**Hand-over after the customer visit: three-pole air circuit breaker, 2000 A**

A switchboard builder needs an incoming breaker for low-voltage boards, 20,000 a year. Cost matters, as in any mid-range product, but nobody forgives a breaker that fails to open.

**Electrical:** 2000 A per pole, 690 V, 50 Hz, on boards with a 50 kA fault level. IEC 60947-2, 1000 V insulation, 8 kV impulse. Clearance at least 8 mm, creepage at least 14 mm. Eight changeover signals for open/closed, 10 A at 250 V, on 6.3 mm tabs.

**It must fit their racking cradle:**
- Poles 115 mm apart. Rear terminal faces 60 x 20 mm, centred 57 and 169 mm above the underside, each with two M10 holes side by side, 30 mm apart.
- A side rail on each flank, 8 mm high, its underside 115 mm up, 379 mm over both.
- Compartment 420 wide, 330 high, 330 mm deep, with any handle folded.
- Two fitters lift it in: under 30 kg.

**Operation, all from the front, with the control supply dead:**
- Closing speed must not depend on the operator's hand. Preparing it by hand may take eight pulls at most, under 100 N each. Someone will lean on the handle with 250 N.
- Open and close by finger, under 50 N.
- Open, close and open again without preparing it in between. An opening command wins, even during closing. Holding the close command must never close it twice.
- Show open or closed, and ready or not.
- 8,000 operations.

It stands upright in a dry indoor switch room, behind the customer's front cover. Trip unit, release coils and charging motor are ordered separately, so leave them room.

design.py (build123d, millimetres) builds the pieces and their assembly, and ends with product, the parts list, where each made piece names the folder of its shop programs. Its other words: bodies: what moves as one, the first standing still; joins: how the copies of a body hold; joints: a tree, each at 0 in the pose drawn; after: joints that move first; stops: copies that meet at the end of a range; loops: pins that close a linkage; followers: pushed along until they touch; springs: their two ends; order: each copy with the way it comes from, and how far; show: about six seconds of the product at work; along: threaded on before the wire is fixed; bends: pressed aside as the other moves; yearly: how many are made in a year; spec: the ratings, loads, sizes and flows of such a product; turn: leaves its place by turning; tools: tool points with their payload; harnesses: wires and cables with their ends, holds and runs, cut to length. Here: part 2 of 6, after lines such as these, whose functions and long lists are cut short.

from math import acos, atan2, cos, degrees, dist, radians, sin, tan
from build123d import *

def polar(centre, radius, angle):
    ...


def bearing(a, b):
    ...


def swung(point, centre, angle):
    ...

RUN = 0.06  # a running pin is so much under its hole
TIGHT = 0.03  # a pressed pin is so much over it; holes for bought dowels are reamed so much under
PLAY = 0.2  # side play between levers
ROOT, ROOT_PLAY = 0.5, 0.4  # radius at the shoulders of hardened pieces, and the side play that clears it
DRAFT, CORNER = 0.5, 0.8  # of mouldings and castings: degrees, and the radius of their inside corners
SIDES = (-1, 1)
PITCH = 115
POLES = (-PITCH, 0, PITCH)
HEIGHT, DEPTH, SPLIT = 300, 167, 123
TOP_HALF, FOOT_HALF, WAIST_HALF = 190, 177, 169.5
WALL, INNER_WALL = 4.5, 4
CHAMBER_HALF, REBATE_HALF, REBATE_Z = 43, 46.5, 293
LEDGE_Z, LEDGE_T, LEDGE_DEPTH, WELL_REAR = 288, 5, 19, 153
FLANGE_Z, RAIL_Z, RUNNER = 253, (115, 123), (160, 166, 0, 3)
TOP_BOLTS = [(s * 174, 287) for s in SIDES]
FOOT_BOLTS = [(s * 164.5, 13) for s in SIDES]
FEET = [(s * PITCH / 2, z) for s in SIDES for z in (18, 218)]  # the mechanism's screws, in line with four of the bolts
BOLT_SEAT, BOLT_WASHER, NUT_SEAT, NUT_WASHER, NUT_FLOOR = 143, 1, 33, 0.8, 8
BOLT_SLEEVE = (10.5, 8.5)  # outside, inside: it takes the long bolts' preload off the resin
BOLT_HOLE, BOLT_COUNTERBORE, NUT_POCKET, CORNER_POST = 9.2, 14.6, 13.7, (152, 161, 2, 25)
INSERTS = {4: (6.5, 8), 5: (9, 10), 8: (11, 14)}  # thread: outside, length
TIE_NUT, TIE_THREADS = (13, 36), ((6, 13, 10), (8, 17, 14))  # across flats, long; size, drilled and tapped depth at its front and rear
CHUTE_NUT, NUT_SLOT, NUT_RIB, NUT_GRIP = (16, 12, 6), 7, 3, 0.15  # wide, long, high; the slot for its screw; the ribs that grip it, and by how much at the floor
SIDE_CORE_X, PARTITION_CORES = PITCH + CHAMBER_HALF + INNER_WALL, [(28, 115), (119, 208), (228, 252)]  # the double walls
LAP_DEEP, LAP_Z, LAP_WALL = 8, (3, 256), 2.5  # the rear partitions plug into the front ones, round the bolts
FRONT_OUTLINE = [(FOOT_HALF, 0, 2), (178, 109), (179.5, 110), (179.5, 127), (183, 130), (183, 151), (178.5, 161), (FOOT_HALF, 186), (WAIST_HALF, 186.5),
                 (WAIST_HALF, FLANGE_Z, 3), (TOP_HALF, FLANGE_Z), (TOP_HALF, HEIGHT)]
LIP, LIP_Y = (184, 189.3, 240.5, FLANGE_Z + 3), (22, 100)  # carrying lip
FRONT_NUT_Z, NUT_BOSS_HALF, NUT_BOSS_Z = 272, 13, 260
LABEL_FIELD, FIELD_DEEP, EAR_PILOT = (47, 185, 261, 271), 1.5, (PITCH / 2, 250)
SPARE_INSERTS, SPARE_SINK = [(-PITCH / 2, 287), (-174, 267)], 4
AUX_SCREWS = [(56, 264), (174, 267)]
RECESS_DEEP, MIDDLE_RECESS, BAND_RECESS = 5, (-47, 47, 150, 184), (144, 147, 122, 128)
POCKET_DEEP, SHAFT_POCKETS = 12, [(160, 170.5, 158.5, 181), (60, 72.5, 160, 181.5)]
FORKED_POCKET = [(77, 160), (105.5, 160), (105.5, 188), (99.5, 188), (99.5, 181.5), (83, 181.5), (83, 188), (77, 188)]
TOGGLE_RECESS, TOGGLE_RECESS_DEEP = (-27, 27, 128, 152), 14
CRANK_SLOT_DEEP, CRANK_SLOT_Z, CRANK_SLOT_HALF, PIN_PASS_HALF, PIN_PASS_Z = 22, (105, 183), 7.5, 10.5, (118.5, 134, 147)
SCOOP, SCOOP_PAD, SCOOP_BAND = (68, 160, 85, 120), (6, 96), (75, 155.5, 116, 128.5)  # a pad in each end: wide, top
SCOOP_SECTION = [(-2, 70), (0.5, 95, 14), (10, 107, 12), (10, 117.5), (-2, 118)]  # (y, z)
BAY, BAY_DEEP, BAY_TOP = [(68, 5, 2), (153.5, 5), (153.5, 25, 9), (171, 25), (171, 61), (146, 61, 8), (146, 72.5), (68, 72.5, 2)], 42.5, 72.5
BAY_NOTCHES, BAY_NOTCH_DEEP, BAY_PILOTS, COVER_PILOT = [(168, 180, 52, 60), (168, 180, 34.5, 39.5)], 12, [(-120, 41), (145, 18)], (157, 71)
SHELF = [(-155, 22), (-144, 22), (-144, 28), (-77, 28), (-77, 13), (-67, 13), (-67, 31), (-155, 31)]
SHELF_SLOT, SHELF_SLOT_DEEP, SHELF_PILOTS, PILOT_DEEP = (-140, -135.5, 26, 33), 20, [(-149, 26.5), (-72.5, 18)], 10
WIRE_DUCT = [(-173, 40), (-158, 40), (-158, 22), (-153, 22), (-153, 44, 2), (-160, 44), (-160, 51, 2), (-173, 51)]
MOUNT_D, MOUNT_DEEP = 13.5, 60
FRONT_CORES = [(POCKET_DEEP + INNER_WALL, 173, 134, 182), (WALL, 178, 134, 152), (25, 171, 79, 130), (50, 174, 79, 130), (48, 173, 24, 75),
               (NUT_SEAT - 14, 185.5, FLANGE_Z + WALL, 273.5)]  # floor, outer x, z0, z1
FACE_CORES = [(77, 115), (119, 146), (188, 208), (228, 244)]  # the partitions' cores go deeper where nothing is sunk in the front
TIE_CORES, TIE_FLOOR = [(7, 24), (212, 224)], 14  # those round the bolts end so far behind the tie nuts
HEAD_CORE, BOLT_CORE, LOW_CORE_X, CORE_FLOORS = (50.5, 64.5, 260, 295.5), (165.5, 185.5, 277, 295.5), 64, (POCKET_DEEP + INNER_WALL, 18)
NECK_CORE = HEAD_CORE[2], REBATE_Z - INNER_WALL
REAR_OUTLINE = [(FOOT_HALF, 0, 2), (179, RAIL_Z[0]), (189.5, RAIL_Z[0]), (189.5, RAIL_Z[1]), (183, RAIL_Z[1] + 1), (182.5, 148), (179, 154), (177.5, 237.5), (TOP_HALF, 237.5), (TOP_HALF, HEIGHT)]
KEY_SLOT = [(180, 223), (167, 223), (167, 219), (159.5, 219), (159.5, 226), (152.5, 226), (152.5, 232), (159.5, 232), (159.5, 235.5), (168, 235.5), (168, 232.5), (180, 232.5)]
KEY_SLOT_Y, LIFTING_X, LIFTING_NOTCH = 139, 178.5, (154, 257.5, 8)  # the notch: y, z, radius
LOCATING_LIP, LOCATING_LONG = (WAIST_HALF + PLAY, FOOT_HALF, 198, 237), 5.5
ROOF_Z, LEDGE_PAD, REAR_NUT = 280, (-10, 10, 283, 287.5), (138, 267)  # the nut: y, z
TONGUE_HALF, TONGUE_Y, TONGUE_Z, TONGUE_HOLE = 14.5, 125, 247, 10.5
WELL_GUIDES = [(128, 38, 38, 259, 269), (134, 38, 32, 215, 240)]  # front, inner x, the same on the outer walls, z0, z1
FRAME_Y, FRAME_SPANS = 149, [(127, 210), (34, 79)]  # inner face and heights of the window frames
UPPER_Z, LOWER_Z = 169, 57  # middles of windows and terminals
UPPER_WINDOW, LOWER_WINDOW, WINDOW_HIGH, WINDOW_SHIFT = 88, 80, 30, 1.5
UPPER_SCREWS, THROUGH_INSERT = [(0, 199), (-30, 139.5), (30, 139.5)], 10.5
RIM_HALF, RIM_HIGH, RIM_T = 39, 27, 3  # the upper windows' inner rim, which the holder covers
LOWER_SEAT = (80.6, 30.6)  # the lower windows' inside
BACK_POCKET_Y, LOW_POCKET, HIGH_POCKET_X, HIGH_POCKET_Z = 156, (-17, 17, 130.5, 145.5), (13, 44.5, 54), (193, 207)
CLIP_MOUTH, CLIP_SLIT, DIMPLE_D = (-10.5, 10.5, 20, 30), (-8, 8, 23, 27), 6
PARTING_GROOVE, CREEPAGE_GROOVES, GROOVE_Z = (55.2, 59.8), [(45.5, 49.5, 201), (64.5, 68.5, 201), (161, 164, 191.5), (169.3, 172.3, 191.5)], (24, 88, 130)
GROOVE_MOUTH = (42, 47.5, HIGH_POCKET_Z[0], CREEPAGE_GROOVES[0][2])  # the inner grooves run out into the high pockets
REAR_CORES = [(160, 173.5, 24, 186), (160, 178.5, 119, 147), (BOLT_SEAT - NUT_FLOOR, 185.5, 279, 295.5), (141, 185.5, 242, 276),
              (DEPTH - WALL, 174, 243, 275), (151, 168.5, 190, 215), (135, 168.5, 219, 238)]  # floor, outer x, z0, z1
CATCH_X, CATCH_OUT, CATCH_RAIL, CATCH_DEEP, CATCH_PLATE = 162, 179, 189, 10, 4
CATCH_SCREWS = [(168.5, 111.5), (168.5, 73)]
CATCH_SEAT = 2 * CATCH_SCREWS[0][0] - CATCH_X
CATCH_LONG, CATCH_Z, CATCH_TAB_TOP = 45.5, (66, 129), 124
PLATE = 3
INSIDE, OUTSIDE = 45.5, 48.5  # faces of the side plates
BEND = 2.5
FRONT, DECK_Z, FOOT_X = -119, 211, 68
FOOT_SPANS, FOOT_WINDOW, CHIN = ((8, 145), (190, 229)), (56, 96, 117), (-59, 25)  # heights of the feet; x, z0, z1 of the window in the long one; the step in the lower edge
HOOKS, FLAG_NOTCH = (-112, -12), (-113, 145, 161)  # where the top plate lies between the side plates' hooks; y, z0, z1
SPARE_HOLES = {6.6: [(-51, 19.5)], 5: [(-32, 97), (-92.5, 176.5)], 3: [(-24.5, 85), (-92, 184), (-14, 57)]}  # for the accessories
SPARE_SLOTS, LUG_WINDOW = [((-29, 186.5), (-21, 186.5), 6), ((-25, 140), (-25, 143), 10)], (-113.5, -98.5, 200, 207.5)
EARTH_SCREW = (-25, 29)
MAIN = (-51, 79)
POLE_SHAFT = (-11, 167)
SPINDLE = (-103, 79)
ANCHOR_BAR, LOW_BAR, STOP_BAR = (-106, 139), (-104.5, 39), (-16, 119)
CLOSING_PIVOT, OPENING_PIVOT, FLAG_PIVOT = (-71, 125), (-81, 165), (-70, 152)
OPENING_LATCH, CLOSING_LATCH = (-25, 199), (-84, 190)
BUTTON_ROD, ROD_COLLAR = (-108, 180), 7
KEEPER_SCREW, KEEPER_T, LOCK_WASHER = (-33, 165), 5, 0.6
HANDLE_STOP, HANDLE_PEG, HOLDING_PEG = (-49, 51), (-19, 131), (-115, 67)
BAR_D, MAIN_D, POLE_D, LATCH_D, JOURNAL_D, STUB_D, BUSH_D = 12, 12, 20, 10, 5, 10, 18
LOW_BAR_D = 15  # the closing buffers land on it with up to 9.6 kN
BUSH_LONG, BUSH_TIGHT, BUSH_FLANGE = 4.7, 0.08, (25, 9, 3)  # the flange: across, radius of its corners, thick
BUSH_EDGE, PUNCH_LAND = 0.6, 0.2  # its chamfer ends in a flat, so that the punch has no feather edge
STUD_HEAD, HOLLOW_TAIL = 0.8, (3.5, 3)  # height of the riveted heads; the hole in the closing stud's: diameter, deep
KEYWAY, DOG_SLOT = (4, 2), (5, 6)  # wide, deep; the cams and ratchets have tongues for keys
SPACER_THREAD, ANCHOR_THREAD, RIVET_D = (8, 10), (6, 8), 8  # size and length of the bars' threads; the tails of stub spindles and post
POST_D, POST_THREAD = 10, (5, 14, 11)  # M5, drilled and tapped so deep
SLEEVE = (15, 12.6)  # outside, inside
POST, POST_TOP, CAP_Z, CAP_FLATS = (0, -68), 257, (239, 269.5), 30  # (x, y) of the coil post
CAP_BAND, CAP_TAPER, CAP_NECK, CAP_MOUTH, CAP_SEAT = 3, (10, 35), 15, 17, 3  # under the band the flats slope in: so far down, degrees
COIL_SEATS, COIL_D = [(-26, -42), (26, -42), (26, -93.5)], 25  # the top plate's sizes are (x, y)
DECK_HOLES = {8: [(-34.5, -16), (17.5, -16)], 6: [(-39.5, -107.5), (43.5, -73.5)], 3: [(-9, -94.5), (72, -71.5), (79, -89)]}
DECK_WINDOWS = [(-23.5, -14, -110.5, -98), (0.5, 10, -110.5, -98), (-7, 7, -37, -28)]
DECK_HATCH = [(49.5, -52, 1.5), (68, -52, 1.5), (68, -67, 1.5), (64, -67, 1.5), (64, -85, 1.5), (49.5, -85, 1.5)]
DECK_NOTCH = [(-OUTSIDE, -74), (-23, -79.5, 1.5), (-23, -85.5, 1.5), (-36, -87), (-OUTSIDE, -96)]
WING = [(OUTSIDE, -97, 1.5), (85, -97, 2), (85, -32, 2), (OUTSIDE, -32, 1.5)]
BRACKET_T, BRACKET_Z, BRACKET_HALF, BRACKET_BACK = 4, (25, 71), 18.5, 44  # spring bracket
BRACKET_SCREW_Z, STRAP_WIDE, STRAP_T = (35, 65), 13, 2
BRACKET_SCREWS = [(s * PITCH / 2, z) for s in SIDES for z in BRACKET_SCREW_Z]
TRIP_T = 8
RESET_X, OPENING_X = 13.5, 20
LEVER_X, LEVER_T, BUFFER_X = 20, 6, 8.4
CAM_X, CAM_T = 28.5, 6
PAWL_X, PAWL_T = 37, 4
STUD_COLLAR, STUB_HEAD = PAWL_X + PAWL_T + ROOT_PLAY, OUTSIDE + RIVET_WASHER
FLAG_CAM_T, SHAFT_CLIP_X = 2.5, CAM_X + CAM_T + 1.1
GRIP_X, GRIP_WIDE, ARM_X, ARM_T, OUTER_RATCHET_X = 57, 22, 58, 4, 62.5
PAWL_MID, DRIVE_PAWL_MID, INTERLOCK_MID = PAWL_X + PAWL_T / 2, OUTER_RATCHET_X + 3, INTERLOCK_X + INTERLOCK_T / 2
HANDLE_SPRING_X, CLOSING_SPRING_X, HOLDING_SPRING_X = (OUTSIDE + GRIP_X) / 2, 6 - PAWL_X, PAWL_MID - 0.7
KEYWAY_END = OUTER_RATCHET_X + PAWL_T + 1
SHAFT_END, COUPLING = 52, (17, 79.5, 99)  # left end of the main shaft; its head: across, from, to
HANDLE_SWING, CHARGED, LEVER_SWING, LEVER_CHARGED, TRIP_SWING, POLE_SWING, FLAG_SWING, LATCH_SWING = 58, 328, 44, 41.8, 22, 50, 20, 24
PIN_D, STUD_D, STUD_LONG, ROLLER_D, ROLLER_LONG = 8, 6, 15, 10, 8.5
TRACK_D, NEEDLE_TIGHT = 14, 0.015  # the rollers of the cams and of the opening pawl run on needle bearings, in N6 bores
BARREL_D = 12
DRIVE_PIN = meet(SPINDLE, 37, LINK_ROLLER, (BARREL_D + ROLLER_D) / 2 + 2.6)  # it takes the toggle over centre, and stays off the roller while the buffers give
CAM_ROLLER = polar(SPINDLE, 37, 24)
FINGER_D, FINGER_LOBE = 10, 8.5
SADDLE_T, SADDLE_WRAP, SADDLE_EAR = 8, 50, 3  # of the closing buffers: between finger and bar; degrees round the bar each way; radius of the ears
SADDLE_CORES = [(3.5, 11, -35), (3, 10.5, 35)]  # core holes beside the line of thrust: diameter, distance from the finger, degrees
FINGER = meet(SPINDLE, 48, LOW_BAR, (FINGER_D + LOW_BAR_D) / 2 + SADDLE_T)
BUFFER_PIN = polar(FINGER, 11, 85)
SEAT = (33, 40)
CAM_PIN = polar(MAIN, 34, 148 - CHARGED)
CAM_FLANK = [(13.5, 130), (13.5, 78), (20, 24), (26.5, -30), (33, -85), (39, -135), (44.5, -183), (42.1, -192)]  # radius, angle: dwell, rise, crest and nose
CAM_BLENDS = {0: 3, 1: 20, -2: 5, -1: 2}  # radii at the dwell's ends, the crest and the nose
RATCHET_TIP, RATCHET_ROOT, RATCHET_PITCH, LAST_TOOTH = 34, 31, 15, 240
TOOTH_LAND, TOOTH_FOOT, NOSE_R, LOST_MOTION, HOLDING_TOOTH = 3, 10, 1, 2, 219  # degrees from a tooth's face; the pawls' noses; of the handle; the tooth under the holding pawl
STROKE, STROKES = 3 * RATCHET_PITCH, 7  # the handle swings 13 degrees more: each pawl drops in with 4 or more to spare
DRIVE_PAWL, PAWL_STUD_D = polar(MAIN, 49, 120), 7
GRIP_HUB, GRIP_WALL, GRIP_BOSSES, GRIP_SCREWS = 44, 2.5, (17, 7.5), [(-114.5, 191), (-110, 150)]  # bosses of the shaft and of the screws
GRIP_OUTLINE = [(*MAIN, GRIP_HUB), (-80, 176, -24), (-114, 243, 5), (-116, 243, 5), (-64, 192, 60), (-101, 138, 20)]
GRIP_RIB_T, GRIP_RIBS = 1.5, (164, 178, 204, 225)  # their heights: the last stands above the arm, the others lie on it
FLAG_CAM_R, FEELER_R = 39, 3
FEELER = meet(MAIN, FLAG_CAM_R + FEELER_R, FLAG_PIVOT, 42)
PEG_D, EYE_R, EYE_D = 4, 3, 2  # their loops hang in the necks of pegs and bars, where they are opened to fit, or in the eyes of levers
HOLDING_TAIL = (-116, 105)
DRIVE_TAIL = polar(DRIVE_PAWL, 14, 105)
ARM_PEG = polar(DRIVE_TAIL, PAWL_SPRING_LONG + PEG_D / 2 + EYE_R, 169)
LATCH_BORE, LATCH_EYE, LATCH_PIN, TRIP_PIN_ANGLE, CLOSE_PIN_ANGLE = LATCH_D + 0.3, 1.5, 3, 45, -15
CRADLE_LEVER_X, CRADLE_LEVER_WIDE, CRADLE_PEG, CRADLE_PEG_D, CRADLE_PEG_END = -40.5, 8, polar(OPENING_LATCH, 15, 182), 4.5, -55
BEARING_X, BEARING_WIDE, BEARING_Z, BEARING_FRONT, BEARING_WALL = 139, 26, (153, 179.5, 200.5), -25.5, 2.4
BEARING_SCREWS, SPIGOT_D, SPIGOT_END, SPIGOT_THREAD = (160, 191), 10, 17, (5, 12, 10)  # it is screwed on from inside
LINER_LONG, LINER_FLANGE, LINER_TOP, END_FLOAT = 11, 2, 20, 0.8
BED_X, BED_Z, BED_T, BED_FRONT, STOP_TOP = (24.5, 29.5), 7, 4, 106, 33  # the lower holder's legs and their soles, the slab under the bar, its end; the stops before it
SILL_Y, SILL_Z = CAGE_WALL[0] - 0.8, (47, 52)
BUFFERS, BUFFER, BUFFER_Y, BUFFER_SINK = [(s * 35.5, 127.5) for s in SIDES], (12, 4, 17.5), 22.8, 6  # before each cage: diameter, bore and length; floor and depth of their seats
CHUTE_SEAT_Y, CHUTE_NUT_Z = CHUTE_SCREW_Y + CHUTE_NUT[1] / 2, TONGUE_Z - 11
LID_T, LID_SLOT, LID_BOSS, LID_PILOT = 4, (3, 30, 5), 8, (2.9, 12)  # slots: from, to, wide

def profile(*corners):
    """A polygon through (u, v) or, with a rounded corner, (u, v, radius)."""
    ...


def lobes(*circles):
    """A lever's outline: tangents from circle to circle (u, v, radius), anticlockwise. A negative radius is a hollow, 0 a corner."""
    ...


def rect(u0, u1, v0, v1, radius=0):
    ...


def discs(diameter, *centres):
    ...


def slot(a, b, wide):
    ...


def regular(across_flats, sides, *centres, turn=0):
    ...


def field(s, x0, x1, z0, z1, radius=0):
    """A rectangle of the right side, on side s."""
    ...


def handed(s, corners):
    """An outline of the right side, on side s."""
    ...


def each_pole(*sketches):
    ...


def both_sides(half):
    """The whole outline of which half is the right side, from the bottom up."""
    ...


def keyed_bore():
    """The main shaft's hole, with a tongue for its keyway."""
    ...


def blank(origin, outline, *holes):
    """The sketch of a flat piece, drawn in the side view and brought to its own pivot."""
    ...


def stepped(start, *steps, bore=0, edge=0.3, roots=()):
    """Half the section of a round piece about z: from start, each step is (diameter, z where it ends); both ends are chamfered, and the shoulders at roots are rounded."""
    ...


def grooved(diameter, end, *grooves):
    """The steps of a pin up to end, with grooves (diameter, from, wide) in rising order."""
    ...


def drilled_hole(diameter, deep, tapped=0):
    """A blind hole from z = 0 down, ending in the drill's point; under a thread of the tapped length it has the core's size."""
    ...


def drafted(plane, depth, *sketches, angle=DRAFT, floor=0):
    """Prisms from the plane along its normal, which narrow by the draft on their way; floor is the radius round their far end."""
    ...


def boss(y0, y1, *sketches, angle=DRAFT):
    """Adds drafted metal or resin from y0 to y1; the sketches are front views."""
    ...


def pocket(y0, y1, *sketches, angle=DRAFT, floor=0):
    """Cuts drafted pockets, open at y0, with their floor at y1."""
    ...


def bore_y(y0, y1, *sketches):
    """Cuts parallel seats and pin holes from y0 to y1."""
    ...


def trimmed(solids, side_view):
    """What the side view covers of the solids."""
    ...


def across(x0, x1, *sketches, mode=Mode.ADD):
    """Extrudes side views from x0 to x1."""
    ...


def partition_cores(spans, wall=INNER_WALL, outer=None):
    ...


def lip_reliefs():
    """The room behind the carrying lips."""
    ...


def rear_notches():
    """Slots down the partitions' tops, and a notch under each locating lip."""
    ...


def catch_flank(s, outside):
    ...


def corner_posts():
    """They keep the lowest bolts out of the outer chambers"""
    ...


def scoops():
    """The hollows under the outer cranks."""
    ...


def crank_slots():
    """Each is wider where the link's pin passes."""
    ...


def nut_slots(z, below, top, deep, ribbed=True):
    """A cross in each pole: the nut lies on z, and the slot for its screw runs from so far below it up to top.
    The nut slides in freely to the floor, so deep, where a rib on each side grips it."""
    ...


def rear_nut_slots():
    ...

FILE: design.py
def make_front_housing():
    root, span, sky = WALL - 1, CHAMBER_HALF + 1, HEIGHT + 10  # what stands in a chamber begins inside its walls
    spigots = [(s * BEARING_X, z) for s in SIDES for z in BEARING_SCREWS]
    spring_half, spring_deep = BRACKET_HALF + 2 * BRACKET_T + 0.5, BRACKET_BACK + BRACKET_T + 0.5
    with BuildPart() as housing:
        boss(SPLIT, 0, both_sides(FRONT_OUTLINE))
        boss(*LIP_Y[::-1], *[field(s, *LIP) for s in SIDES])
        extrude([Plane.XZ * field(s, *RUNNER).face() for s in SIDES], -SPLIT)
        add(lip_reliefs(), mode=Mode.SUBTRACT)
        # three chambers, open upward as wells
        pocket(SPLIT, WALL, *each_pole(rect(-CHAMBER_HALF, CHAMBER_HALF, WALL, sky, 3)))
        boss(root, LEDGE_DEPTH, *each_pole(both_sides([(NUT_BOSS_HALF, NUT_BOSS_Z), (NUT_BOSS_HALF, LEDGE_Z - LEDGE_T), (span, LEDGE_Z - LEDGE_T), (span, HEIGHT - 3)])))
        pocket(SPLIT, LEDGE_DEPTH, *each_pole(rect(-REBATE_HALF, REBATE_HALF, REBATE_Z, sky)))
        pocket(0, LEDGE_DEPTH, *[rect(c - span - 3 * (c < 0), c + span + 3 * (c > 0), LEDGE_Z, sky) for c in POLES])
        # backs of the recesses in the front, and the chutes' seats
        boss(root, RECESS_DEEP + WALL, *[rect(c - span, c + span, SCOOP[3] + 1, (BEARING_Z[2] if c else MIDDLE_RECESS[3]) + WALL) for c in POLES])
        boss(root, SCOOP_SECTION[2][0] + WALL, *[rect(c - span, c + span, SCOOP[2] + WALL, SCOOP[3] + 3) for c in POLES if c],
             rect(-CRANK_SLOT_HALF - WALL, CRANK_SLOT_HALF + WALL, CRANK_SLOT_Z[0] - WALL, TOGGLE_RECESS[2]))
        boss(root, BAY_DEEP + WALL, *[rect(c - span, c + span, root, BAY_TOP + WALL) for c in POLES if c])
        boss(root, spring_deep + WALL, rect(-spring_half - WALL, spring_half + WALL, root, BAY_TOP + WALL))
        boss(root, TOGGLE_RECESS_DEEP + WALL, rect(*[edge + s * WALL for edge, s in zip(TOGGLE_RECESS, 2 * SIDES)]))
        boss(root, POCKET_DEEP + INNER_WALL, *[field(s, PITCH - span, FORKED_POCKET[2][0] + INNER_WALL, FORKED_POCKET[0][1] - INNER_WALL, FORKED_POCKET[2][1] + INNER_WALL) for s in SIDES])
        boss(WALL, SPLIT, *corner_posts())
        boss(WALL, SPIGOT_END, discs(SPIGOT_D + 2 * WALL, *spigots))
        boss(root, CHUTE_SEAT_Y, *each_pole(rect(-NUT_BOSS_HALF, NUT_BOSS_HALF, CHUTE_NUT_Z - 2 * WALL, TONGUE_Z + 0.25, 2)))
        pocket(CHUTE_SEAT_Y, CHUTE_SEAT_Y - CHUTE_NUT[1], *nut_slots(CHUTE_NUT_Z, WALL, TONGUE_Z + 2, CHUTE_NUT[1]))
        pocket(CHUTE_SEAT_Y - CHUTE_NUT[1], WALL, *each_pole(rect(-3, 3, CHUTE_NUT_Z - INNER_WALL, TONGUE_Z - INNER_WALL, 1)))
        # posts of the opening buffers
        boss(root, BUFFER_Y + BUFFER_SINK, *each_pole(discs(BUFFER[0] + 7, *BUFFERS)))
        pocket(BUFFER_Y + BUFFER_SINK, BUFFER_Y, *each_pole(discs(BUFFER[0] + PLAY, *BUFFERS)))
        pocket(BUFFER_Y, RECESS_DEEP + WALL, *each_pole(discs(BUFFER[1] + 2, *BUFFERS)))
        # the sill before each cage's foot; rails and stops for the lower holders
        rails = BED_X[0] - 1, BED_X[1] + 1
        boss(root, SILL_Y, *each_pole(rect(-span, span, *SILL_Z)))
        boss(WALL, SPLIT - 1, *each_pole(*[field(s, *rails, root, BED_Z + (FRAME_Y - WALL) * tan(radians(DRAFT))) for s in SIDES]))
        boss(WALL, BED_FRONT, *each_pole(*[field(s, *rails, root, STOP_TOP) for s in SIDES]))
        # double walls, cored from the split
        pocket(SPLIT, CORE_FLOORS[0], *partition_cores(PARTITION_CORES[1:]), *partition_cores(PARTITION_CORES[:1], outer=LOW_CORE_X))
        pocket(SPLIT, BAY_DEEP + WALL, *partition_cores(PARTITION_CORES[:1]))
        pocket(SPLIT, WALL, *partition_cores(FACE_CORES, outer=LOW_CORE_X))
        pocket(SPLIT, TIE_NUT[1] + TIE_FLOOR, *partition_cores(TIE_CORES))
        pocket(SPLIT, SPLIT - LAP_DEEP - 2 * PLAY, *partition_cores([LAP_Z]))
        pocket(SPLIT, CORE_FLOORS[1], *[field(s, *HEAD_CORE, 2) for s in SIDES])
        pocket(SPLIT, CORE_FLOORS[1], *partition_cores([NECK_CORE]))
        pocket(SPLIT, NUT_SEAT + NUT_FLOOR, *[field(s, *BOLT_CORE, 2) for s in SIDES])
        for floor, *core in FRONT_CORES:
            pocket(SPLIT, floor, *[field(s, SIDE_CORE_X, *core, 2) for s in SIDES])
        pocket(SPLIT, TIE_NUT[1], discs(BOLT_HOLE + 1, *FEET))
        pocket(SPLIT, MOUNT_DEEP + INSERTS[8][1], discs(BOLT_HOLE + PLAY, *FOOT_BOLTS))
        # the front's top band: nut pockets, label fields, slots for the nuts of the wells' covers
        pocket(0, NUT_SEAT, regular(NUT_POCKET, 6, *TOP_BOLTS))
        pocket(NUT_SEAT + NUT_FLOOR + 1, NUT_SEAT - 1, discs(BOLT_SLEEVE[0] + 0.4, *TOP_BOLTS))
        pocket(0, FIELD_DEEP, *[field(s, *band) for s in SIDES for band in (LABEL_FIELD, SCOOP_BAND)])
        pocket(0, PILOT_DEEP, discs(4, EAR_PILOT))
        pocket(0, CHUTE_NUT[1] + 1, *nut_slots(FRONT_NUT_Z, 8, LEDGE_Z + 2, CHUTE_NUT[1] + 1))
        extrude(Plane.XY.offset(LEDGE_Z + 1) * discs(NUT_SLOT - 0.5, *[(c, CHUTE_NUT[1] + 0.5) for c in POLES]), FRONT_NUT_Z - LEDGE_Z, mode=Mode.SUBTRACT)
        # recesses along the pole shaft, and the slots of its cranks
        seat, flange, over_flange = BEARING_WIDE / 2 + 0.5, BEARING_WIDE / 2 + LINER_FLANGE + 0.7, POLE_SHAFT[1] + LINER_TOP + 0.7
        bearing_seat = both_sides([(flange, BEARING_Z[0] - 0.5), (flange, over_flange), (seat, over_flange), (seat, BEARING_Z[2] + 0.5, 3)])
        pocket(0, RECESS_DEEP, rect(*MIDDLE_RECESS), *[field(s, *BAND_RECESS) for s in SIDES], *[Pos(s * BEARING_X, 0) * bearing_seat for s in SIDES])
        pocket(0, POCKET_DEEP, *[field(s, *recess) for s in SIDES for recess in SHAFT_POCKETS], *[handed(s, FORKED_POCKET) for s in SIDES])
        pocket(SPIGOT_END, RECESS_DEEP - 1, discs(SPIGOT_D + 0.8, *spigots))
        pocket(0, TOGGLE_RECESS_DEEP, rect(*TOGGLE_RECESS, 2))
        add(scoops(), mode=Mode.SUBTRACT)
        add(crank_slots(), mode=Mode.SUBTRACT)
        # three bays at the foot: trip unit with its shelf, closing spring, motor
        pocket(0, BAY_DEEP, *[handed(s, BAY) for s in SIDES])
        boss(BAY_DEEP + 0.5, FIELD_DEEP, profile(*SHELF))
        boss(BAY_DEEP + 0.5, 0, profile(*WIRE_DUCT))
        pocket(0, SHELF_SLOT_DEEP, rect(*SHELF_SLOT))
        pocket(0, PILOT_DEEP, discs(3, *SHELF_PILOTS), discs(5, *[(s * COVER_PILOT[0], COVER_PILOT[1]) for s in SIDES]))
        bore_y(BAY_DEEP - 0.5, BAY_DEEP + 2.5, discs(4, *BAY_PILOTS))
        pocket(0, spring_deep, rect(-spring_half, spring_half, FOOT_SPANS[0][0], BAY_TOP, 1))
        pocket(0, BRACKET_T, rect(2.5 - FOOT_X, FOOT_X - 2.5, BRACKET_Z[0] - 0.5, BRACKET_Z[1] + 0.5))
        pocket(0, POCKET_DEEP, discs(12.6, *BRACKET_SCREWS))
        # seats of the side catches, and the notches under them
        catch_inserts = [(s * x, z) for s in SIDES for x, z in CATCH_SCREWS]
        pocket(0, CATCH_DEEP, *[field(s, CATCH_X, TOP_HALF, CATCH_Z[0], CATCH_TAB_TOP) for s in SIDES])
        add([solid for s in SIDES for solid in catch_flank(s, TOP_HALF)], mode=Mode.SUBTRACT)
        pocket(0, BAY_NOTCH_DEEP, *[field(s, *notch) for s in SIDES for notch in BAY_NOTCHES])
        pocket(CATCH_DEEP, CATCH_DEEP + INSERTS[4][1], discs(INSERTS[4][0], *catch_inserts))
        pocket(CATCH_DEEP, CATCH_DEEP + INSERTS[4][1] + 3.5, discs(4.5, *catch_inserts))
        # mounting holes and insert seats; the bolts draw tie nuts and M8 inserts against the floors of theirs
        pocket(0, MOUNT_DEEP, discs(MOUNT_D, *FOOT_BOLTS))
        pocket(MOUNT_DEEP, MOUNT_DEEP + INSERTS[8][1], discs(INSERTS[8][0], *FOOT_BOLTS))
        pocket(0, TIE_NUT[1], regular(NUT_POCKET, 6, *FEET))
        pocket(0, INSERTS[5][1], discs(INSERTS[5][0], *AUX_SCREWS))
        pocket(0, SPARE_SINK, discs(INSERTS[5][0] + PLAY, *SPARE_INSERTS))
        pocket(SPARE_SINK, SPARE_SINK + INSERTS[5][1], discs(INSERTS[5][0], *SPARE_INSERTS))
    return housing.part


def make_rear_housing():
    root, span, sky, half_high = DEPTH - 2, CHAMBER_HALF + 2, HEIGHT + 10, WINDOW_HIGH / 2
    with BuildPart() as housing:
        boss(SPLIT, DEPTH, both_sides(REAR_OUTLINE))
        boss(SPLIT + 1, SPLIT - LOCATING_LONG, *[field(s, *LOCATING_LIP) for s in SIDES])
        extrude([Plane.XZ.offset(-SPLIT) * field(s, *RUNNER).face() for s in SIDES], SPLIT - DEPTH)
        # the chambers' backs: ledge with its pad, window frames, tongue and guides
        pocket(SPLIT, DEPTH - WALL, *each_pole(rect(-CHAMBER_HALF, CHAMBER_HALF, WALL, ROOF_Z, 3)))
        pocket(SPLIT, WELL_REAR, *each_pole(rect(-CHAMBER_HALF, CHAMBER_HALF, ROOF_Z + WALL, sky)))
        boss(WELL_REAR, SPLIT, *each_pole(rect(*LEDGE_PAD)))
        boss(root, FRAME_Y, *each_pole(*[rect(-span, span, *frame) for frame in FRAME_SPANS]))
        boss(root, FRAME_Y, *each_pole(rect(-BED_X[1] - 2, BED_X[1] + 2, CLIP_MOUTH[2] - 3, CLIP_MOUTH[2] + 2), rect(-14, 14, CLIP_MOUTH[2], FRAME_SPANS[1][0] + 2)))
        boss(root, TONGUE_Y, *each_pole(both_sides([(TONGUE_HALF, TONGUE_Z - 15, 14), (TONGUE_HALF, ROOF_Z + 2)])))
        pocket(SPLIT, DEPTH - 7, *each_pole(discs(TONGUE_HOLE, (0, TONGUE_Z))))
        for y, inner, outer, *heights in WELL_GUIDES:
            boss(root, y, *[Pos(c, 0) * field(s, outer if s * c > 0 else inner, span, *heights) for c in POLES for s in SIDES])
        boss(root, SPLIT, *corner_posts())
        # double walls
        boss(SPLIT, SPLIT - LAP_DEEP, *partition_cores([(LAP_Z[0] + PLAY, LAP_Z[1] - PLAY)], INNER_WALL + PLAY))
        pocket(SPLIT - LAP_DEEP, DEPTH - 2 * WALL, *partition_cores(PARTITION_CORES, INNER_WALL + LAP_WALL), *partition_cores([NECK_CORE]))
        add(rear_notches(), mode=Mode.SUBTRACT)
        for floor, *core in REAR_CORES:
            pocket(SPLIT, floor, *[field(s, SIDE_CORE_X, *core, 2) for s in SIDES])
        # the rear face: windows, pockets and creepage grooves
        pocket(FRAME_Y + RIM_T, FRAME_Y, *each_pole(rect(-RIM_HALF, RIM_HALF, UPPER_Z - RIM_HIGH / 2, UPPER_Z + RIM_HIGH / 2)))
        pocket(DEPTH, FRAME_Y + RIM_T, *[Pos(c - c / PITCH * WINDOW_SHIFT, UPPER_Z) * rect(-UPPER_WINDOW / 2, UPPER_WINDOW / 2, -half_high, half_high) for c in POLES], angle=5)
        pocket(DEPTH, DEPTH - WALL - 1, *each_pole(rect(-LOWER_WINDOW / 2, LOWER_WINDOW / 2, LOWER_Z - half_high, LOWER_Z + half_high)))
        pocket(FRAME_Y, DEPTH - WALL, *each_pole(Pos(0, LOWER_Z) * rect(*[s * size / 2 for size in LOWER_SEAT for s in SIDES])))
        add(rear_nut_slots(), mode=Mode.SUBTRACT)
        inner, *ends = HIGH_POCKET_X
        pocket(DEPTH, BACK_POCKET_Y, *each_pole(rect(*LOW_POCKET, 2.5)), *[Pos(c, 0) * field(s, inner, ends[s * c > 0], *HIGH_POCKET_Z, 2.5) for c in POLES for s in SIDES])
        pocket(DEPTH, DEPTH - 3, *each_pole(rect(*CLIP_MOUTH)), angle=35)
        pocket(DEPTH, FRAME_Y + WALL, *each_pole(rect(*CLIP_SLIT)))
        pocket(DEPTH, DEPTH - FIELD_DEEP, *each_pole(discs(DIMPLE_D, (0, TONGUE_Z))))
        pocket(DEPTH, DEPTH - RECESS_DEEP, *[field(s, *PARTING_GROOVE, -5, sky) for s in SIDES])
        pocket(DEPTH, DEPTH - 3, *[field(s, x0, x1, *heights) for s in SIDES for x0, x1, top in CREEPAGE_GROOVES for heights in (GROOVE_Z[:2], (GROOVE_Z[2], top))])
        pocket(DEPTH, DEPTH - 3, *[Pos(c, 0) * field(s, *GROOVE_MOUTH) for c in POLES for s in SIDES if s * c <= 0])
        # slots for the cradle's keys, and notches for the lifting hooks
        _, z, radius = LIFTING_NOTCH
        pocket(DEPTH, KEY_SLOT_Y, *[handed(s, KEY_SLOT) for s in SIDES])
        add(trimmed(drafted(Plane.XZ.offset(-DEPTH), 3 * radius, *[field(s, LIFTING_X, TOP_HALF + 1, z - 2 * radius, z + 2 * radius) for s in SIDES]),
                    lobes(LIFTING_NOTCH, (DEPTH + radius, z, radius + 0.5))), mode=Mode.SUBTRACT)
        # bolt holes and insert seats
        pocket(DEPTH, BOLT_SEAT, discs(BOLT_COUNTERBORE, *TOP_BOLTS, *FOOT_BOLTS, *FEET))
        pocket(BOLT_SEAT + 1, SPLIT - LAP_DEEP - 1, discs(BOLT_HOLE, *FOOT_BOLTS, *FEET), discs(BOLT_SLEEVE[0] + 0.6, *TOP_BOLTS))
        pocket(DEPTH, FRAME_Y, discs(THROUGH_INSERT, *UPPER_PLACES))
    return housing.part


def make_right_catch():
    """Metal end of the side rail, on which the cradle's racking pawl works."""
    (under, over), top = RAIL_Z, CATCH_Z[1]
    rail = profile((CATCH_OUT - 2, under - 2), (CATCH_OUT, under - 2), (CATCH_OUT, under, CORNER), (CATCH_RAIL, under, 1), (CATCH_RAIL, over, 1), (183, over + 2, CORNER), (182, top), (CATCH_OUT - 2, top))
    channel = profile((172, under + 2.2, 1.6), (CATCH_RAIL - 2.2, under + 2.2, 1.6), (CATCH_RAIL - 2.2, over - 1.6, 1.6), (181, over + 0.3, 1.6), (180, top - 2.2, 1.6), (172, top - 2.2, 1.6))
    with BuildPart() as catch:
        add(catch_flank(1, CATCH_OUT))
        boss(0, CATCH_LONG, rail)
        boss(0, CATCH_DEEP, rect(CATCH_X, CATCH_OUT - 1, CATCH_Z[0], CATCH_TAB_TOP), angle=1.5)
        pocket(0, CATCH_PLATE, rect(CATCH_X - 1, CATCH_SEAT + 0.5, CATCH_Z[0] - 1, CATCH_TAB_TOP + 1, 1), angle=1.5, floor=CORNER / 2)
        pocket(CATCH_DEEP, CATCH_PLATE + 3, rect(CATCH_X + 2.5, CATCH_OUT - 5, 78, 106.5, 2), angle=3, floor=CORNER)  # tab and rail are cored from the housing's side
        pocket(CATCH_LONG, CATCH_PLATE + 2, channel, angle=1, floor=CORNER)
        pocket(CATCH_PLATE, CATCH_DEEP, discs(5, *CATCH_SCREWS), angle=2.2)
    return catch.part


def make_left_catch():
    return mirror(make_right_catch(), Plane.YZ)


def make_bolt_sleeve():
    return sleeve(BOLT_SEAT - NUT_SEAT, BOLT_SLEEVE)


def make_tie_nut():
    """A housing bolt clamps both halves against its rear end, and a foot of the mechanism is screwed to its front end"""
    flats, long = TIE_NUT
    with BuildPart() as tie:
        extrude(regular(flats, 6, (0, 0)), long)
        for end, size in zip((Plane((0, 0, 0), z_dir=(0, 0, -1)), Plane.XY.offset(long)), TIE_THREADS):
            with Locations(end):
                add(drilled_hole(*size), mode=Mode.SUBTRACT)
    return tie.part


def make_catch_plate():
    top = CATCH_SCREWS[0][1]
    with BuildPart() as plate:
        extrude(blank(CATCH_SCREWS[0], rect(CATCH_X + PLAY, CATCH_SEAT - PLAY, CATCH_Z[0] + 0.5, CATCH_TAB_TOP - 0.5, 1)), CATCH_PLATE)
        with Locations(*[(0, z - top, CATCH_PLATE) for _, z in CATCH_SCREWS]):
            CounterSinkHole(2.25, 4.5, counter_sink_angle=90)
    return plate.part


# ================================================================ Mechanism frame
def make_right_side_plate():
    heel = -PLATE - BEND  # where the feet begin to bend
    relief, hook = heel - 2, DECK_Z + PLATE + PLAY
    ((sole, low), (high, top)), (fore, aft), (notch, *notch_z) = FOOT_SPANS, HOOKS, FLAG_NOTCH
    outline = profile((FRONT, CHIN[1], 2), (*CHIN, 2), (CHIN[0], sole, 2), (heel, sole), (heel, low), (relief, low), (relief, low + PLATE), (-1, low + PLATE),
                      (-1, high - PLATE), (relief, high - PLATE), (relief, high), (heel, high), (heel, top),
                      (aft, top, 3), (aft, hook + 4), (aft - 5, hook + 4, 1.5), (aft - 5, hook), (aft, hook), (aft, DECK_Z),
                      (fore, DECK_Z), (fore, hook), (fore + 3, hook), (fore + 3, hook + 3, 1.5), (FRONT, hook + 3, 1.5),
                      (FRONT, notch_z[1]), (notch, notch_z[1], 1.5), (notch, notch_z[0], 1.5), (FRONT, notch_z[0]))
    holes = {BUSH_D: [MAIN], RIVET_D: [LOW_BAR, STOP_BAR, SPINDLE], 6.6: [EARTH_SCREW], STUD_D: [ANCHOR_BAR, HANDLE_STOP], 5.5: [KEEPER_SCREW],
             JOURNAL_D: [OPENING_LATCH, CLOSING_LATCH, OPENING_PIVOT, CLOSING_PIVOT, FLAG_PIVOT], PEG_D: [BUTTON_ROD, HANDLE_PEG, HOLDING_PEG]}
    windows = [rect(*LUG_WINDOW, 1), *[slot(*spare) for spare in SPARE_SLOTS], slot(CRADLE_PEG, swung(CRADLE_PEG, OPENING_LATCH, LATCH_SWING - 4), 8),
               slot(POLE_SHAFT, (RECESS_DEEP, POLE_SHAFT[1]), POLE_D + PLAY)]
    foot = profile((INSIDE, heel), (INSIDE, 0, PLATE + BEND - 0.001), (FOOT_X, 0), (FOOT_X, -PLATE), (OUTSIDE, -PLATE, BEND - 0.001), (OUTSIDE, heel))
    with BuildPart() as plate:
        across(INSIDE, OUTSIDE, blank((0, 0), outline, *windows, *[discs(d, *at) for d, at in (*holes.items(), *SPARE_HOLES.items())]))
        for z0, z1 in FOOT_SPANS:
            extrude(Plane.XY.offset(z0) * foot, z1 - z0)
        bore_y(-PLATE, 0, *[profile((FOOT_X - 15, z), (FOOT_X, z + s * 14), (FOOT_X, z)) for s, z in zip(SIDES, (low, high))], discs(6.6, *FEET, *BRACKET_SCREWS))
        bore_y(relief, 0, rect(INSIDE, *FOOT_WINDOW))
    return plate.part


def make_left_side_plate():
    return mirror(make_right_side_plate(), Plane.YZ)


def make_top_plate():
    """Seat of the release coils, with a wing for the accessories; its tongues' round corners lead it into the side plates' hooks."""
    fore, aft, back, lead = HOOKS[0] + PLAY, HOOKS[1] - PLAY, -PLATE - 1, PLATE / 2
    outline = profile((-INSIDE, FRONT), (INSIDE, FRONT), (INSIDE, fore), (OUTSIDE, fore, lead), *WING, (OUTSIDE, aft, lead), (INSIDE, aft), (INSIDE, back),
                      (-INSIDE, back), (-INSIDE, aft), (-OUTSIDE, aft, lead), *DECK_NOTCH, (-OUTSIDE, fore, lead), (-INSIDE, fore))
    holes = [discs(COIL_D, *COIL_SEATS), discs(RIVET_D, POST), *[discs(d, *at) for d, at in DECK_HOLES.items()], *[rect(*window, 1) for window in DECK_WINDOWS], profile(*DECK_HATCH)]
    with BuildPart() as plate:
        extrude(blank((0, 0), outline, *holes), PLATE)
    return plate.part


def spacer(thread, stud, *grooves, thick=BAR_D):
    """A bar between the side plates: a nut on its left end, riveted at its right."""
    with BuildPart() as bar:
        revolve(stepped(-OUTSIDE - stud, (thread, -INSIDE), *grooved(thick, INSIDE, *grooves), (thread, OUTSIDE), (thread + 2, OUTSIDE + 1)), Axis.Z)
    return bar.part


def make_spacer_bar():
    return spacer(*SPACER_THREAD)


def make_low_bar():
    """The closing buffers land on it, and the trip member's toe"""
    return spacer(*SPACER_THREAD, thick=LOW_BAR_D)


def make_anchor_bar():
    return spacer(*ANCHOR_THREAD, *[(10, x - 1, 2) for x in (CLOSING_SPRING_X, -OPENING_X, OPENING_X, INTERLOCK_MID)])


def make_stub_spindle():
    """Bears one drive lever, and on the right the holding pawl; z counts from the mechanism's middle."""
    with BuildPart() as stub:
        revolve(stepped(LEVER_X - PLAY, (STUB_D - RUN, LEVER_X + LEVER_T + PLAY), *grooved(BAR_D - RUN, STUD_COLLAR, (9, PAWL_X - 1.3, 1.15)), (22, INSIDE),
                        (RIVET_D, STUB_HEAD), (RIVET_D + 1.5, STUB_HEAD + STUD_HEAD), roots=[STUD_COLLAR]), Axis.Z)
    return stub.part


def make_pivot_stud(collar=9):
    with BuildPart() as stud:
        revolve(stepped(PAWL_X - 2.2, *grooved(STUD_D - RUN, STUD_COLLAR, (4, PAWL_X - 0.9, 0.75)), (collar, INSIDE), (JOURNAL_D, OUTSIDE), (7, OUTSIDE + STUD_HEAD), roots=[STUD_COLLAR]), Axis.Z)
    return stud.part


def make_closing_stud():
    """Bears the closing pawl, on a collar broad enough for the cam's knock; its hollow tail is rolled over."""
    with BuildPart() as stud:
        add(make_pivot_stud(collar=13))
        with Locations((0, 0, OUTSIDE + STUD_HEAD)):
            add(drilled_hole(*HOLLOW_TAIL), mode=Mode.SUBTRACT)
    return stud.part


def make_handle_stop():
    """Stands in the arc slot of the handle's arm, on a broad foot"""
    with BuildPart() as stop:
        revolve(stepped(INSIDE - 1, (STUD_D + 2, INSIDE), (STUD_D, OUTSIDE), (18, ARM_X - PLAY), (PIN_D, ARM_X + ARM_T)), Axis.Z)
    return stop.part

def make_main_bush():
    wide, corner, thick = BUSH_FLANGE
    flange, crown = (rect(*[s * (wide / 2 - less) for s in SIDES * 2], corner - less) for less in (0, PUNCH_LAND))
    with BuildPart() as bush:
        extrude(crown, thick)
        chamfer(bush.edges().group_by(Axis.Z)[-1], BUSH_EDGE)
        extrude(flange, thick - BUSH_EDGE)
        extrude(discs(BUSH_D + BUSH_TIGHT, (0, 0)), -BUSH_LONG)
        Hole((MAIN_D + BUSH_TIGHT / 2) / 2)  # it closes to size when pressed in
    return bush.part


def make_foot_strap():
    """Spreads the pull of the spring bracket's screws over the side plate's foot."""
    with BuildPart() as strap:
        extrude(blank((0, 0), rect(-STRAP_WIDE / 2, STRAP_WIDE / 2, BRACKET_Z[0] + 2, BRACKET_Z[1] + 2, 2), discs(6.6, *[(0, z) for z in BRACKET_SCREW_Z])), STRAP_T)
    return strap.part


def make_shaft_keeper():
    """A bronze half bearing: it hooks behind the pole shaft and takes the toggle's thrust"""
    y, z = POLE_SHAFT
    seat = (POLE_D + PLAY) / 2
    outline = lobes((*KEEPER_SCREW, 5), (y - seat - 2, z - 6.5, 2), (y, z, -seat), (y + seat + 2.7, z - 5, 2.7), (y + seat - 0.6, z + 10.5, 6), (y - 8, z + 12, 8))
    with BuildPart() as keeper:
        extrude(blank(POLE_SHAFT, outline, discs(5, KEEPER_SCREW)), KEEPER_T)
    return keeper.part


def make_spring_bracket():
    """A hat that reaches into the housing and takes the closing spring's thrust"""
    t, half, back = BRACKET_T, BRACKET_HALF, BRACKET_BACK
    half_hat = [(half, back, t), (half, 0, 2 * t), (FOOT_X - 3, 0), (FOOT_X - 3, t), (half + t, t, t), (half + t, back + t, 2 * t)]
    with BuildPart() as bracket:
        extrude(Plane.XY.offset(BRACKET_Z[0]) * both_sides(half_hat), BRACKET_Z[1] - BRACKET_Z[0])
        across(-half - t, half + t, discs(PIN_D - TIGHT, SEAT), mode=Mode.SUBTRACT)
        bore_y(0, t, discs(6.4, *BRACKET_SCREWS))
    return bracket.part


def make_post():
    long = POST_TOP - DECK_Z - PLATE
    with BuildPart() as post:
        revolve(stepped(-PLATE - 1, (RIVET_D + 2, -PLATE), (RIVET_D, 0), (POST_D, long)), Axis.Z)
        with Locations((0, 0, long)):
            add(drilled_hole(*POST_THREAD), mode=Mode.SUBTRACT)
    return post.part


def make_post_cap():
    """Its sloping flats clamp the release coils; z counts from the top of the post."""
    (low, high), (taper, slope), neck, bore = (z - POST_TOP for z in CAP_Z), CAP_TAPER, CAP_NECK / 2, POST_D / 2
    with BuildPart() as cap:
        add(drafted(Plane.XY.offset(high), -CAP_BAND, regular(CAP_FLATS, 8, (0, 0), turn=22.5), angle=1))
        extrude(cap.faces().sort_by(Axis.Z)[0], taper, taper=slope)
        add(drafted(Plane.XY, low, discs(2 * neck + 0.4, (0, 0)), angle=1))
        revolve(Plane.XZ * profile((0, low), (bore + 0.5, low), (bore + 0.05, 0, 0.3), (2.75, 0), (2.75, CAP_SEAT), (5.5, CAP_SEAT, ROOT), (CAP_MOUTH / 2, high), (0, high)), Axis.Z, mode=Mode.SUBTRACT)
    return cap.part


# ================================================================ Charging train
def make_main_shaft():
    head, start, end = COUPLING
    wide, deep = KEYWAY
    with BuildPart() as keyway:
        extrude(Plane.YZ.offset(deep - MAIN_D / 2) * slot((0, -SHAFT_END - wide), (0, KEYWAY_END), wide), -deep)
        fillet(keyway.edges().group_by(Axis.X)[-1], ROOT)
    with BuildPart() as shaft:
        revolve(stepped(-SHAFT_END, *grooved(MAIN_D - RUN, start, (9, -CAM_X - CAM_T - 1.15, 1.15)), (head, end), edge=0.8, roots=[start]), Axis.Z)
        add(keyway.part, mode=Mode.SUBTRACT)
        across(-head, head, rect(-DOG_SLOT[0] / 2, DOG_SLOT[0] / 2, end - DOG_SLOT[1], end + 1, ROOT), mode=Mode.SUBTRACT)  # for the charging motor's dog
    return shaft.part


def sleeve(long, section=SLEEVE):
    outside, inside = section
    with BuildPart() as tube:
        revolve(stepped(0, (outside, long), bore=inside, edge=0), Axis.Z)
    return tube.part


def make_cam_sleeve():
    return sleeve(CAM_X - TRIP_T / 2 - PLAY)


def make_stop_sleeve():
    """Between the main shaft's clip and the left bush: it keeps the holding ratchet clear of the cam roller"""
    return sleeve(OUTSIDE - BUSH_LONG - SHAFT_CLIP_X - PLAY)


def make_handle_sleeve():
    return sleeve(ARM_X - OUTSIDE - BUSH_FLANGE[2] - 2 * PLAY)


def make_cam():
    """Past the crest the flank falls steeply, so that the spring turns the cam against its friction as soon as the closing pawl lets go.
    The nose is short, so that the cam coasts slowly and its dwell is still under the rollers when the buffers land"""
    flank = [polar(MAIN, r, a) for r, a in CAM_FLANK]
    relief = polar(CAM_ROLLER, TRACK_D / 2 + 3.5, 260)
    with BuildSketch() as outline:
        with BuildLine():
            for (r0, a0), (r1, a1) in zip(CAM_FLANK, CAM_FLANK[1:]):
                ThreePointArc(polar(MAIN, r0, a0), polar(MAIN, (r0 + r1) / 2, (a0 + a1) / 2), polar(MAIN, r1, a1))
            Line(flank[-1], relief)
            RadiusArc(relief, flank[0], -TRACK_D / 2 - 2)
        make_face()
        for k, radius in CAM_BLENDS.items():
            fillet(outline.vertices().sort_by_distance((*flank[k], 0))[0], radius)
    with BuildPart() as cam:
        extrude(blank(MAIN, outline.sketch, keyed_bore(), discs(STUD_D - TIGHT, CAM_PIN)), CAM_T)
    return cam.part


def ratchet(first, missing):
    faces = list(range(first, first + 360 - missing * RATCHET_PITCH, RATCHET_PITCH))
    with BuildSketch() as outline:
        with BuildLine():
            for face, following in zip(faces, faces[1:] + faces[:1]):
                Polyline(polar(MAIN, RATCHET_ROOT, face), polar(MAIN, RATCHET_TIP, face), polar(MAIN, RATCHET_TIP, face + TOOTH_LAND), polar(MAIN, RATCHET_ROOT, face + TOOTH_FOOT))
                RadiusArc(polar(MAIN, RATCHET_ROOT, face + TOOTH_FOOT), polar(MAIN, RATCHET_ROOT, following), -RATCHET_ROOT)
        make_face()
        fillet(outline.vertices(), 0.8)
    with BuildPart() as wheel:
        extrude(blank(MAIN, outline.sketch, keyed_bore(), discs(12, *[polar(MAIN, 18.5, a) for a in range(0, 360, 60)])), PAWL_T)
    return wheel.part


def make_ratchet():
    """Three teeth a stroke. The last takes the cam over its crest, to 2 degrees short of the closing pawl; then the handle idles in the gap"""
    return ratchet(LAST_TOOTH, 4)


def make_holding_ratchet():
    """Toothed all round, so that the holding pawl keeps every part of a stroke"""
    return ratchet(HOLDING_TOOTH, 0)


def make_flag_cam():
    """The spring flag's feeler drops into the notch when the spring is charged"""
    floor = swung(swung(FEELER, FLAG_PIVOT, FLAG_SWING), MAIN, -CHARGED)
    way = bearing(MAIN, floor)
    notch = lobes((*floor, FEELER_R), (*polar(MAIN, 48, way - 34), 0), (*polar(MAIN, 70, way), 0), (*polar(MAIN, 48, way + 42), 0))
    with BuildPart() as cam:
        extrude(blank(MAIN, discs(2 * FLAG_CAM_R, MAIN), keyed_bore(), notch), FLAG_CAM_T)
    return cam.part


def make_holding_pawl():
    """A strut that keeps the inner ratchet from running back between strokes; as drawn it stands on a tooth."""
    nose = polar(MAIN, RATCHET_TIP + NOSE_R, HOLDING_TOOTH + TOOTH_LAND - 0.5)
    outline = lobes((*SPINDLE, 9), (-90, 57, 6), (*nose, NOSE_R), (*polar(MAIN, RATCHET_TIP - 4, 208), -8), (-109, 103, 4.5), (*HOLDING_TAIL, EYE_R), (-113, 98.5, -4))
    with BuildPart() as pawl:
        extrude(blank(SPINDLE, outline, discs(BAR_D, SPINDLE), discs(EYE_D, HOLDING_TAIL)), PAWL_T)
    return pawl.part


def make_drive_pawl():
    """Rides on the handle and pushes the outer ratchet"""
    nose = polar(MAIN, RATCHET_ROOT + NOSE_R, LAST_TOOTH + (STROKES - 1) * STROKE - LOST_MOTION - degrees(NOSE_R / RATCHET_ROOT))
    outline = lobes((*DRIVE_PAWL, 7.5), (*DRIVE_TAIL, EYE_R), (*polar(MAIN, 43, 136), 4), (*nose, NOSE_R), (*polar(MAIN, 31.5, 132), -4.5))
    with BuildPart() as pawl:
        extrude(blank(DRIVE_PAWL, outline, discs(PAWL_STUD_D, DRIVE_PAWL), discs(EYE_D, DRIVE_TAIL)), PAWL_T)
    return pawl.part


def make_pawl_stud():
    """Pressed into the handle's arm up to its shoulder; the handle spring hangs in its neck"""
    head = OUTER_RATCHET_X + PAWL_T + ROOT_PLAY
    with BuildPart() as stud:
        revolve(stepped(HANDLE_SPRING_X - 2.5, *grooved(STUD_D - PLAY, ARM_X, (4, HANDLE_SPRING_X - 1, 2)), (STUD_D + TIGHT, ARM_X + ARM_T),
                        (PAWL_STUD_D - RUN, head), (11, head + 2.2), roots=[head]), Axis.Z)
    return stud.part


def make_handle_arm():
    """The steel inside the grip; the ends of the arc slot are the handle's stops"""
    outline = lobes((*MAIN, 38), (-80, 176, -28), (-115, 219, 4.3), (-115, 190, 5.5), (-111, 135, 6))
    radius, start = dist(MAIN, HANDLE_STOP), bearing(MAIN, HANDLE_STOP)
    spare = degrees(PLAY / radius)
    with BuildSketch() as way:
        with BuildLine():
            middle = CenterArc(MAIN, radius, start - spare, 2 * spare - HANDLE_SWING)
        SlotArc(middle, PIN_D + 2 * PLAY)
    with BuildPart() as arm:
        extrude(blank(MAIN, outline, way.sketch, discs(MAIN_D, MAIN), discs(STUD_D, DRIVE_PAWL), discs(PEG_D, ARM_PEG, *GRIP_SCREWS)), ARM_T)
    return arm.part


def make_handle_grip():
    """A ribbed shell, open toward the mechanism, that covers arm, pawl and ratchet."""
    (hub, screw_boss), floor = GRIP_BOSSES, GRIP_WIDE - GRIP_WALL
    arm_seat, hub_seat = ARM_X + ARM_T - GRIP_X, OUTER_RATCHET_X + PAWL_T + PLAY - GRIP_X
    inside = lobes(*[(u, v, r - GRIP_WALL) for u, v, r in GRIP_OUTLINE])
    with BuildSketch() as bays:
        add(blank(MAIN, inside, *[rect(2 * FRONT, 0, z - GRIP_RIB_T / 2, z + GRIP_RIB_T / 2) for z in GRIP_RIBS]))
        fillet([v for v in bays.vertices() if any(abs(abs(v.Y + MAIN[1] - z) - GRIP_RIB_T / 2) < 0.01 for z in GRIP_RIBS)], 1.5)
        add([discs(hub, (0, 0)), blank(MAIN, discs(screw_boss, *GRIP_SCREWS))], mode=Mode.SUBTRACT)
    bed = blank(MAIN, inside, rect(2 * FRONT, 0, GRIP_RIBS[-1] - 2 * GRIP_WALL, HEIGHT))
    with BuildPart() as grip:
        add(drafted(Plane.XY, GRIP_WIDE, blank(MAIN, lobes(*GRIP_OUTLINE)), angle=1, floor=GRIP_WALL))
        add(drafted(Plane.XY, floor, bays.sketch, angle=1, floor=CORNER), mode=Mode.SUBTRACT)
        add(drafted(Plane.XY, arm_seat, bed, angle=1), mode=Mode.SUBTRACT)
        extrude(discs(2 * hub, (0, 0)), hub_seat, mode=Mode.SUBTRACT)
        add(drafted(Plane.XY.offset(arm_seat), floor - arm_seat, blank(MAIN, discs(LID_PILOT[0], *GRIP_SCREWS))), mode=Mode.SUBTRACT)
        add(drafted(Plane.XY.offset(GRIP_WIDE), -GRIP_WIDE, discs(MAIN_D + 2 * PLAY, (0, 0))), mode=Mode.SUBTRACT)
    return grip.part


def make_drive_lever():
    outline = lobes((*SPINDLE, 11), (*polar(FINGER, FINGER_LOBE + 10, bearing(FINGER, LOW_BAR)), -10), (*FINGER, FINGER_LOBE), (*CAM_ROLLER, 7), (*DRIVE_PIN, 7.5))
    with BuildPart() as lever:
        extrude(blank(SPINDLE, outline, discs(STUB_D, SPINDLE), discs(PIN_D, FINGER), discs(STUD_D, DRIVE_PIN), discs(STUD_D - TIGHT, CAM_ROLLER), discs(LATCH_PIN, BUFFER_PIN)), LEVER_T)
    return lever.part


def make_drive_pin():
    with BuildPart() as pin:
        revolve(stepped(-LEVER_X - LEVER_T, (STUD_D + TIGHT, -LEVER_X), *grooved(PIN_D, -TRIP_T / 2, (6, -RESET_X - 1, 2)), (BARREL_D, TRIP_T / 2),
                        *grooved(PIN_D, LEVER_X, (6, RESET_X - 1, 2)), (STUD_D + TIGHT, LEVER_X + LEVER_T), roots=(-TRIP_T / 2, TRIP_T / 2)), Axis.Z)
    return pin.part


def make_lever_finger():
    with BuildPart() as pin:
        revolve(stepped(-LEVER_X - LEVER_T, (PIN_D + TIGHT, -LEVER_X), (FINGER_D, LEVER_X), (PIN_D + TIGHT, LEVER_X + LEVER_T)), Axis.Z)
    return pin.part


def make_closing_buffer():
    """Two keep the spring cap in the middle of the finger, and a pin in each lever keeps them from turning. Their saddles land on the low bar
    with the 14 J that levers and cartridge have left after a closure without current, and may give 3, under 9.6 kN; as drawn they give 3 under 5.5 kN, which is 8 J"""
    upper, lower = (polar(LOW_BAR, LOW_BAR_D / 2 + SADDLE_EAR, bearing(LOW_BAR, FINGER) - s * SADDLE_WRAP) for s in SIDES)
    outline = lobes((*FINGER, FINGER_LOBE), (*BUFFER_PIN, 4), (*upper, SADDLE_EAR), (*LOW_BAR, -LOW_BAR_D / 2), (*lower, SADDLE_EAR))
    cores = [discs(d, polar(FINGER, away, bearing(FINGER, LOW_BAR) + angle)) for d, away, angle in SADDLE_CORES]
    with BuildPart() as buffer:
        extrude(blank(FINGER, outline, discs(FINGER_D, FINGER), discs(LATCH_PIN + PLAY, BUFFER_PIN), *cores), LEVER_X - BUFFER_X)
    return buffer.part
